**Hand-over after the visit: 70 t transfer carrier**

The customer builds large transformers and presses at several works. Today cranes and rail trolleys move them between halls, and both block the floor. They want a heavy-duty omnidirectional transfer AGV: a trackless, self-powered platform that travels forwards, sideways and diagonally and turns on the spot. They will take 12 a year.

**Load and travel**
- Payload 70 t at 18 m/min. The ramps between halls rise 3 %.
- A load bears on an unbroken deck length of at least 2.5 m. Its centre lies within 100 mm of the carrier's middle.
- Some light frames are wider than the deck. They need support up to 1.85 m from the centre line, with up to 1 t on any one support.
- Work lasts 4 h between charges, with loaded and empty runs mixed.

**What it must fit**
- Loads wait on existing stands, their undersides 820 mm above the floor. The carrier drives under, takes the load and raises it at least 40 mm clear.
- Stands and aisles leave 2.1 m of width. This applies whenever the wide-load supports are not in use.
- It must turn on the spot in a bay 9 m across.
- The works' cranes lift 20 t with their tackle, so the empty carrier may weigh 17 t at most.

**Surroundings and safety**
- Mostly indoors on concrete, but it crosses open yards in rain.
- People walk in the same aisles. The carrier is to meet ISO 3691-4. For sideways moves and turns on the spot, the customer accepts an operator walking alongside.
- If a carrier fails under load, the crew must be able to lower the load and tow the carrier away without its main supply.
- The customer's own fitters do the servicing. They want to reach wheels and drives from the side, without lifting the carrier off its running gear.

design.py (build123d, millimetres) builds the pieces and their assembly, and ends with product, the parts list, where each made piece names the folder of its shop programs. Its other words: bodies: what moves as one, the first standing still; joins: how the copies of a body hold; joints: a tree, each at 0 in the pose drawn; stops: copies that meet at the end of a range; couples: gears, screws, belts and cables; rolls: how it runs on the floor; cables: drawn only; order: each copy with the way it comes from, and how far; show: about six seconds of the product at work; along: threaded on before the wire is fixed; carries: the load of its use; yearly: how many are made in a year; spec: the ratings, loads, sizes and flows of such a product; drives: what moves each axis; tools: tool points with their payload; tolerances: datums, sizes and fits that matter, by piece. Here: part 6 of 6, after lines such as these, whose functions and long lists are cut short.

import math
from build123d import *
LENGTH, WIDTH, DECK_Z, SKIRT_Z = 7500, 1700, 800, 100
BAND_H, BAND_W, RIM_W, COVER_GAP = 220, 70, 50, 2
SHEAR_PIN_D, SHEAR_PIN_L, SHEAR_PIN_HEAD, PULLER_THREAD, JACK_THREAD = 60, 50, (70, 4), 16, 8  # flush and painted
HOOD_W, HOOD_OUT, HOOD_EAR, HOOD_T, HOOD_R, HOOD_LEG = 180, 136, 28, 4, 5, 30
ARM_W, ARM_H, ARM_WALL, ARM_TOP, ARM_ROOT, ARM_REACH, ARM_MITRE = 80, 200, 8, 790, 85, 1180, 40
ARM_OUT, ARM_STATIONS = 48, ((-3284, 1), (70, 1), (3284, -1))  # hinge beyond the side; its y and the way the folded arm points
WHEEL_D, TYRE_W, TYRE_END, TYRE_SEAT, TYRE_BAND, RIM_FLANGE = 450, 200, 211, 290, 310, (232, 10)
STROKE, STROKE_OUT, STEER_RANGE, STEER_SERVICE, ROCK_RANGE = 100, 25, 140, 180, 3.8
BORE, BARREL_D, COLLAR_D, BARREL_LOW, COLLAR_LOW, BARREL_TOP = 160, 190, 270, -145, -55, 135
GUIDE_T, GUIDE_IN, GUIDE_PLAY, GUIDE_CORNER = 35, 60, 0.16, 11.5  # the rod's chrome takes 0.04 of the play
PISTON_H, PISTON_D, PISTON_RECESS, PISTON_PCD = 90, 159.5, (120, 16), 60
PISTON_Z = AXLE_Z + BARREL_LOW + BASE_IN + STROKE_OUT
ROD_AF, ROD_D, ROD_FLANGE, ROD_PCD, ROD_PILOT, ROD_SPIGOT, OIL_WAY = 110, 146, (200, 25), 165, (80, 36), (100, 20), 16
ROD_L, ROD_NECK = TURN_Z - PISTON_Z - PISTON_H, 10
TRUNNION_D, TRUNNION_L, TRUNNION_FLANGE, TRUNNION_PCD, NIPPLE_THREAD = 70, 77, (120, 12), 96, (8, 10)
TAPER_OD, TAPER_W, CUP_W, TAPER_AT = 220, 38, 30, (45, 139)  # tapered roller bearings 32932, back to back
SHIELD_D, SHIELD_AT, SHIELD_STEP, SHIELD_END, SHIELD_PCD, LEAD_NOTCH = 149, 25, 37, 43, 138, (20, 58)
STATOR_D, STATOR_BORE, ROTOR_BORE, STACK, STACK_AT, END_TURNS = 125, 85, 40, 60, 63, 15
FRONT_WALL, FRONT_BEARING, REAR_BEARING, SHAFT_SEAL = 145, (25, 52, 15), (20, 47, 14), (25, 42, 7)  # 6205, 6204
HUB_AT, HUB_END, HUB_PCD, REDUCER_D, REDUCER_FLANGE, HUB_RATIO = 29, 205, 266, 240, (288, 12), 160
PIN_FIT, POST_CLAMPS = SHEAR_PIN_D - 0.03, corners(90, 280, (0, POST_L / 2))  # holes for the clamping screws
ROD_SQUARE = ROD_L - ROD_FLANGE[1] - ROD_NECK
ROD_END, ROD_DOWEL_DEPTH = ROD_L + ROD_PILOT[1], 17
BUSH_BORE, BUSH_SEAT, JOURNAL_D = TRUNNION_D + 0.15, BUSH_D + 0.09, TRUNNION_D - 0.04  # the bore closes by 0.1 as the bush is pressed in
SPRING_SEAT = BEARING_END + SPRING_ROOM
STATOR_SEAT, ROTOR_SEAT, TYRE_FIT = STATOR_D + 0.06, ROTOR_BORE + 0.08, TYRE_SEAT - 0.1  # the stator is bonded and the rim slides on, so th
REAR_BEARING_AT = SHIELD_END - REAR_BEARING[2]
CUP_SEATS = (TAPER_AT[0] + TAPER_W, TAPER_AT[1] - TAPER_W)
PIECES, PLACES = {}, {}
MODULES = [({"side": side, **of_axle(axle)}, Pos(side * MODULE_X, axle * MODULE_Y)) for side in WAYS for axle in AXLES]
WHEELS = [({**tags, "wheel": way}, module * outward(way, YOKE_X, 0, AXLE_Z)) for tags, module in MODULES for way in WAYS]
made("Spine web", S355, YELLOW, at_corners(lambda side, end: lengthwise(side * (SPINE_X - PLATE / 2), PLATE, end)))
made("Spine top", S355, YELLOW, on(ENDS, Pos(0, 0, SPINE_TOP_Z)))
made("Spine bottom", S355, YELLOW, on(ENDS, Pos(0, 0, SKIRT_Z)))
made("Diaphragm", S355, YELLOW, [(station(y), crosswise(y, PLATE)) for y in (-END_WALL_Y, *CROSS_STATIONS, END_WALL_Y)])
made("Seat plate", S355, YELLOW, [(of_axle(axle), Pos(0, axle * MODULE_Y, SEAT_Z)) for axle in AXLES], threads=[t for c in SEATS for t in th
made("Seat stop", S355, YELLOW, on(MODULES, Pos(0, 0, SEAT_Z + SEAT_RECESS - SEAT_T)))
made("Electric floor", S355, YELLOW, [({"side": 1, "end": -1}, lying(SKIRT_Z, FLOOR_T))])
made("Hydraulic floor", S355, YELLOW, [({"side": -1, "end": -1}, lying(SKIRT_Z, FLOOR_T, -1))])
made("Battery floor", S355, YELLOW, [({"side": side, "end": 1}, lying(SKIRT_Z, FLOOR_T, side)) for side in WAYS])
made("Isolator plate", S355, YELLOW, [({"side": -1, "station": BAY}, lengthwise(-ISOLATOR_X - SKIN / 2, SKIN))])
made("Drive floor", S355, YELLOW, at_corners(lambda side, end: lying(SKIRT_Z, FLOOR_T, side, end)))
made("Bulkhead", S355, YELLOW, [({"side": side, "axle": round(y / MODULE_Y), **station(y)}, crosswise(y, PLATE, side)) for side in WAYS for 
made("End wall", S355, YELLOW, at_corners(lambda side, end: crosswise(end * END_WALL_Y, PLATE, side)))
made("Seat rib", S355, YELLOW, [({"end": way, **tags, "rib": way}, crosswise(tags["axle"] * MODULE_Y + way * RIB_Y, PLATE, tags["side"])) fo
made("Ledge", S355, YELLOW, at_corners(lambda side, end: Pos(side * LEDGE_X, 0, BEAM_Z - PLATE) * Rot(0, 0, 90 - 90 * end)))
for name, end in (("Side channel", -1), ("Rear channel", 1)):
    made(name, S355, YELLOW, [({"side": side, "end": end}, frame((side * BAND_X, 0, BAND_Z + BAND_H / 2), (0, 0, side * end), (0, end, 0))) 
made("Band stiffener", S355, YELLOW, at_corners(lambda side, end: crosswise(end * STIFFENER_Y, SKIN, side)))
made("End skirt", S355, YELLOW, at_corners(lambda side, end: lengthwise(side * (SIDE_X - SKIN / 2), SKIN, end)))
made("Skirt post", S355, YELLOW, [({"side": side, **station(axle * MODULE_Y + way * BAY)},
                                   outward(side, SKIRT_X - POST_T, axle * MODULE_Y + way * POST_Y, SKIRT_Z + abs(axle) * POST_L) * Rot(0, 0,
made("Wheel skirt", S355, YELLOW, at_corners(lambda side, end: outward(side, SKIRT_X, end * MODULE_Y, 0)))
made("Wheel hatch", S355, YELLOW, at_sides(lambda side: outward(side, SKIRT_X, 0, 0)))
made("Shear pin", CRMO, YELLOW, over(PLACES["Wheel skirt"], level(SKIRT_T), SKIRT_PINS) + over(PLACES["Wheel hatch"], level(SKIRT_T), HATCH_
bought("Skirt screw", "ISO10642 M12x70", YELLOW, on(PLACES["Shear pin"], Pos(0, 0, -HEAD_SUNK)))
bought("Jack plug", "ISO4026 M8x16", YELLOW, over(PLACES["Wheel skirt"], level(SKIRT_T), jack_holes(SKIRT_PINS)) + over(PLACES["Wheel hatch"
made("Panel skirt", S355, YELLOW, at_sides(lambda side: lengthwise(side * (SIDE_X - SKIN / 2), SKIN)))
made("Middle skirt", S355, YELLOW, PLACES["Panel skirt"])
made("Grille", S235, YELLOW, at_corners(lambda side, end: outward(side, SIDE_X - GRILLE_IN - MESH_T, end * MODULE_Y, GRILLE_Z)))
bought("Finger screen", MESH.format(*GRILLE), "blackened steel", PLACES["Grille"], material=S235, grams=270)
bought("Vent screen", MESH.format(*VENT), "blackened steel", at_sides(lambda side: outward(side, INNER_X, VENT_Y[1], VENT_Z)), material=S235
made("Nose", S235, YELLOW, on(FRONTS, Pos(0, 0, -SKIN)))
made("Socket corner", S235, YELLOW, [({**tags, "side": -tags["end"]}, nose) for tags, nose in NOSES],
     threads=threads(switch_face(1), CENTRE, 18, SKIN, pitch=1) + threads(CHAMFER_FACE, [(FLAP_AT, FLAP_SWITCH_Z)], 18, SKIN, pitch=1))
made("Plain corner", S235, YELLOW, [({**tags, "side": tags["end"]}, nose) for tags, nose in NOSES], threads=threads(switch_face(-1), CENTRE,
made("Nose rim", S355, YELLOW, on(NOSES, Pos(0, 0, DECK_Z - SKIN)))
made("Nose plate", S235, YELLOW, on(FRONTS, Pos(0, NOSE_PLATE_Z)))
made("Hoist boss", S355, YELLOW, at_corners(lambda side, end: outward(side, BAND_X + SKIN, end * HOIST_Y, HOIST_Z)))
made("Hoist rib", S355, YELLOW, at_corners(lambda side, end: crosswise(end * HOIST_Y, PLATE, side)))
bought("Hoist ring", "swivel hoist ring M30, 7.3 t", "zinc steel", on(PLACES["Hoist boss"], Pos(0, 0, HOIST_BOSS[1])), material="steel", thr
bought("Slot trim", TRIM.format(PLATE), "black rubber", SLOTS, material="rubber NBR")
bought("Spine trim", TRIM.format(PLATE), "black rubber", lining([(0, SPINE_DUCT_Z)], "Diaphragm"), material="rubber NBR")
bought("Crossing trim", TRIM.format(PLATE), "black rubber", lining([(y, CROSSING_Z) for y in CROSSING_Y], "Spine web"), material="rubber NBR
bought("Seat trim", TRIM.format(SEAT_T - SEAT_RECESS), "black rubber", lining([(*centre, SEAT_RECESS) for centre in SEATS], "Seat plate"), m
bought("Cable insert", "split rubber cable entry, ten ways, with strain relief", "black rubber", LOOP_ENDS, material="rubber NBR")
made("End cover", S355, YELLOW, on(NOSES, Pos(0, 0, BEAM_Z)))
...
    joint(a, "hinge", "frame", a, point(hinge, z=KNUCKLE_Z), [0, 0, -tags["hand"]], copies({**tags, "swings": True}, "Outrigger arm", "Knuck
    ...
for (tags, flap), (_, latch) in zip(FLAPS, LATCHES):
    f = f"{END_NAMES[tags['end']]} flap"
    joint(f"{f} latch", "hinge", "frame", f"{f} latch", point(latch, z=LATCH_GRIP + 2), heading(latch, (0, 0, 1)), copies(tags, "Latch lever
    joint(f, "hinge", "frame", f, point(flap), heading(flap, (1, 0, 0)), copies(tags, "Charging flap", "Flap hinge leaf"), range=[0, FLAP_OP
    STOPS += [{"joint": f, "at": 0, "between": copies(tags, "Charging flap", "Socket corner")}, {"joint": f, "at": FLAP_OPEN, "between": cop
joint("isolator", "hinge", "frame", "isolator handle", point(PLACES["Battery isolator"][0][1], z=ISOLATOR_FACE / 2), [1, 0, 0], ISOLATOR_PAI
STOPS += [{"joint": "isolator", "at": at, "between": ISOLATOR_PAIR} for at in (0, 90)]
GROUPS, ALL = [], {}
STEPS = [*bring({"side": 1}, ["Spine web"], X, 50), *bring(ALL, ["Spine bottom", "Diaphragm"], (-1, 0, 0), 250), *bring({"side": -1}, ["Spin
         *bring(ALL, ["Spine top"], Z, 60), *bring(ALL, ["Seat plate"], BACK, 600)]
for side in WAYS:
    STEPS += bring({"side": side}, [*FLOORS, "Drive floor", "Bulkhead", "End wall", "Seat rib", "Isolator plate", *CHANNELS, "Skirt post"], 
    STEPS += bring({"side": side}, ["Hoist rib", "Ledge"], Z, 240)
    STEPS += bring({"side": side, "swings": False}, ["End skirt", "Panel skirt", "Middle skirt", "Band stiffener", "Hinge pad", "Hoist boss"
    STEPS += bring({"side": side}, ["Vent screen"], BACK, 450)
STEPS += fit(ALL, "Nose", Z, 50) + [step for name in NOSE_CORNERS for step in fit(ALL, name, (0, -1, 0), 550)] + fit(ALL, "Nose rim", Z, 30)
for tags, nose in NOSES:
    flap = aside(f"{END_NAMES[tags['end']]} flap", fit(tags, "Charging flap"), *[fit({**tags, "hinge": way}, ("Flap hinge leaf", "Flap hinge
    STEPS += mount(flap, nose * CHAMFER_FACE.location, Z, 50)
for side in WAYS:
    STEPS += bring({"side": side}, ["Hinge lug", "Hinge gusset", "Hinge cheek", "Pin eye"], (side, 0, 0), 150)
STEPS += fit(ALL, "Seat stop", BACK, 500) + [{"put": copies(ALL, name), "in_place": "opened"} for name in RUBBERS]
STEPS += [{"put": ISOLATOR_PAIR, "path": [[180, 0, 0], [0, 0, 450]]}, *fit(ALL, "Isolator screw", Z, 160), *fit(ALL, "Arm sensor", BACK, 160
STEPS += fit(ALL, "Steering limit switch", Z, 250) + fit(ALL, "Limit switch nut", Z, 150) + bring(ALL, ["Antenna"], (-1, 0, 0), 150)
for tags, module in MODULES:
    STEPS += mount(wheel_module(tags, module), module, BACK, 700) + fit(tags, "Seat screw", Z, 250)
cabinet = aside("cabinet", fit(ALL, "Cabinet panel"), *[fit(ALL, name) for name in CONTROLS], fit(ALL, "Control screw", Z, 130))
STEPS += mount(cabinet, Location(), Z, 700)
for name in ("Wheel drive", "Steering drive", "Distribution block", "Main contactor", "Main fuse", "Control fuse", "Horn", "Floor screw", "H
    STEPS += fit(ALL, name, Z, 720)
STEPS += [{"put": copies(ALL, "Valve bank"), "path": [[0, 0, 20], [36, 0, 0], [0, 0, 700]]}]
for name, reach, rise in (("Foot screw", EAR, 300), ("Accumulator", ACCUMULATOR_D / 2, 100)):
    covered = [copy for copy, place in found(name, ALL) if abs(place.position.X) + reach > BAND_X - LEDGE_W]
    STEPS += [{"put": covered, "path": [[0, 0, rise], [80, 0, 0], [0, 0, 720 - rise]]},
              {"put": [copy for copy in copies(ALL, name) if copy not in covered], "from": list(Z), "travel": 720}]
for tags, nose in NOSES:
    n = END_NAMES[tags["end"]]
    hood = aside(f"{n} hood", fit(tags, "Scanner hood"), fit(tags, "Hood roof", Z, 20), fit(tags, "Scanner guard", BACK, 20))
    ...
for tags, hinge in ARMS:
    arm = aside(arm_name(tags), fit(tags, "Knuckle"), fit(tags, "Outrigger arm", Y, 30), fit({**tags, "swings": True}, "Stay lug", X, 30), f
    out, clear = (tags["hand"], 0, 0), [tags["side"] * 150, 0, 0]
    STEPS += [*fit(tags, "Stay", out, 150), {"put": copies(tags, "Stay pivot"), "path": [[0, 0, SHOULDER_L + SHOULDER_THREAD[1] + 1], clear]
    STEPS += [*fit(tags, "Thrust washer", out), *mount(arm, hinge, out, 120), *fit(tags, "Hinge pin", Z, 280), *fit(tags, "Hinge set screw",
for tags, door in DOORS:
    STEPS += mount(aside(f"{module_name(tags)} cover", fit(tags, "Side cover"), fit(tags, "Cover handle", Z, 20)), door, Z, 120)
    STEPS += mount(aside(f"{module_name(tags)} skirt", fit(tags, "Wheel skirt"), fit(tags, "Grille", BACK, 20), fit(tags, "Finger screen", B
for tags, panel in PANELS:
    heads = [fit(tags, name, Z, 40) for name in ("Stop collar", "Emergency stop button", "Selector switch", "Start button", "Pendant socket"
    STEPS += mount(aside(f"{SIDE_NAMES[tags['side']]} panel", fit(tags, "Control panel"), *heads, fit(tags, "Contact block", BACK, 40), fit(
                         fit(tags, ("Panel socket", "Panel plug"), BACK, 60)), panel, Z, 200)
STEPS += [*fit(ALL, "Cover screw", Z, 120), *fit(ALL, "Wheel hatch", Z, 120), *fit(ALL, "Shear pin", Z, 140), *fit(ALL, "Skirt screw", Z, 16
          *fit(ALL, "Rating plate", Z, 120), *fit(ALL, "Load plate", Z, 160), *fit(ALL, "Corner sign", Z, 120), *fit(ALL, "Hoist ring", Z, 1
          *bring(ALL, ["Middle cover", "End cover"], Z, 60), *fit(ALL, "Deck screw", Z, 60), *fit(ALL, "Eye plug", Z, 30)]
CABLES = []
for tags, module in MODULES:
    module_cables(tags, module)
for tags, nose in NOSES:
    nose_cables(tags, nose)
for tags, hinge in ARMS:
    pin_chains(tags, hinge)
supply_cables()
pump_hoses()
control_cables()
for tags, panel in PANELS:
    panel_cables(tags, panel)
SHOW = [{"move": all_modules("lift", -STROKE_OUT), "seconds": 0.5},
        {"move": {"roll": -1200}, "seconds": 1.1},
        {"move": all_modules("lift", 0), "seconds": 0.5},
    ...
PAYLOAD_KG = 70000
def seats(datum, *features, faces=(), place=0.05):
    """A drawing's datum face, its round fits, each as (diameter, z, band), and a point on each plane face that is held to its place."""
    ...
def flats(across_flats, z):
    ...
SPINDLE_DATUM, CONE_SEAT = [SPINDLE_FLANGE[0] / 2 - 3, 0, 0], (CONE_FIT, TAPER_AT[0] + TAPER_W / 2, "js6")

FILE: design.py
TOLERANCES = {
    "Spindle": seats(SPINDLE_DATUM, CONE_SEAT, (FRONT_BEARING[1], FRONT_WALL + 7, "H7"), (STATOR_SEAT, STACK_AT + STACK / 2, "H7"),
                     faces=[(SHIELD_PCD / 2, 0, SHIELD_STEP), (FRONT_BEARING[1] / 2 - 2, 0, SPRING_SEAT)]),
    "Idler spindle": seats(SPINDLE_DATUM, CONE_SEAT),
    "Wheel hub": seats([TYRE_SEAT / 2 - 3, 0, HUB_END], *[(TAPER_OD - 0.04, z, "JS7") for z in (CUP_SEATS[0] - 10, CUP_SEATS[1] + 10)], (REDUCER_D, HUB_END - 20, "H7"), (TYRE_FIT, TYRE_END / 2, "h8")),
    "Rotor shaft": seats([REAR_BEARING[0] / 2 + 1.5, 0, SHIELD_END], (REAR_BEARING[0] + 0.01, SHIELD_END - 7, "js6"), (FRONT_BEARING[0] + 0.01, FRONT_WALL + 7, "js6"),
                         faces=[(FRONT_BEARING[0] / 2 + 1.5, 0, FRONT_WALL)]),
    "End shield": seats([0, SHIELD_PCD / 2, SHIELD_STEP], (REAR_BEARING[1], SHIELD_END - 7, "H7"), faces=[(REAR_BEARING[1] / 2 - 2, 0, REAR_BEARING_AT)]),
    "Piston rod": seats([ROD_FLANGE[0] / 2 - 4, 0, ROD_L], faces=flats(ROD_AF, ROD_SQUARE / 2), place=0.02),
    "Rod guide": seats([BORE / 2 + 8, 0, 0], faces=flats(ROD_AF + GUIDE_PLAY, -GUIDE_IN / 2), place=0.02),
    "Cylinder barrel": seats([BORE / 2 + 8, 0, BARREL_TOP], (BORE, 0, "H8")),
    "Trunnion pin": seats([TRUNNION_FLANGE[0] / 2 - 5, 0, 0], (JOURNAL_D, -TRUNNION_L / 2, "h7")),
    "Shear pin": seats([SHEAR_PIN_HEAD[0] / 2 - 2, 0, -SHEAR_PIN_HEAD[1]], (PIN_FIT, -SHEAR_PIN_L / 2, "h7")),
    "together": [["Turn plate", "Piston rod"], ["Rod guide", "Cylinder barrel"], ["Yoke side", "Yoke end"], ["Wheel skirt", "Skirt post"], ["Wheel hatch", "Skirt post"]],
}

product = {
    "name": "Heavy-duty omnidirectional transfer AGV, 70 t",
    "yearly": 12,
    "pieces": PIECES,
    "bodies": BODIES,
    "joins": JOINS,
    "joints": JOINTS,
    "stops": STOPS,
    "couples": COUPLES,
    "drives": DRIVES,
    "rolls": {"along": [0, 1, 0], "wheels": [[f"{wheel_name(tags)} wheel", *copies(tags, "Tyre")] for tags, _ in WHEELS]},
    "tools": [{"on": "Middle cover-2", "at": [0, COVER_GAP, DECK_Z], "payload_kg": PAYLOAD_KG}],
    "carries": [{"on": copies(ALL, "Middle cover", "End cover"), "newtons": round(PAYLOAD_KG * 9.81)}],
    "tolerances": TOLERANCES,
    "cables": CABLES,
    "order": GROUPS + STEPS,
    "show": SHOW,
    "spec": {"size": [WIDTH + 2 * ARM_OUT + ARM_W, LENGTH + 2 * (HOOD_OUT + HOOD_T), None], "grams": 15_000_000, "volts": 76.8, "watts": 24000, "run_hours": 4,
             "flows": [{"of": "oil", "bar": 160, "in": point(module, z=PISTON_Z + PISTON_H + ROD_END + 95), "out": point(module, z=PISTON_Z - STROKE_OUT / 2), "bore": 6} for _, module in MODULES],
             "loads": [{"in": barrel, "bar": 160} for barrel in copies(ALL, "Cylinder barrel")]},
}
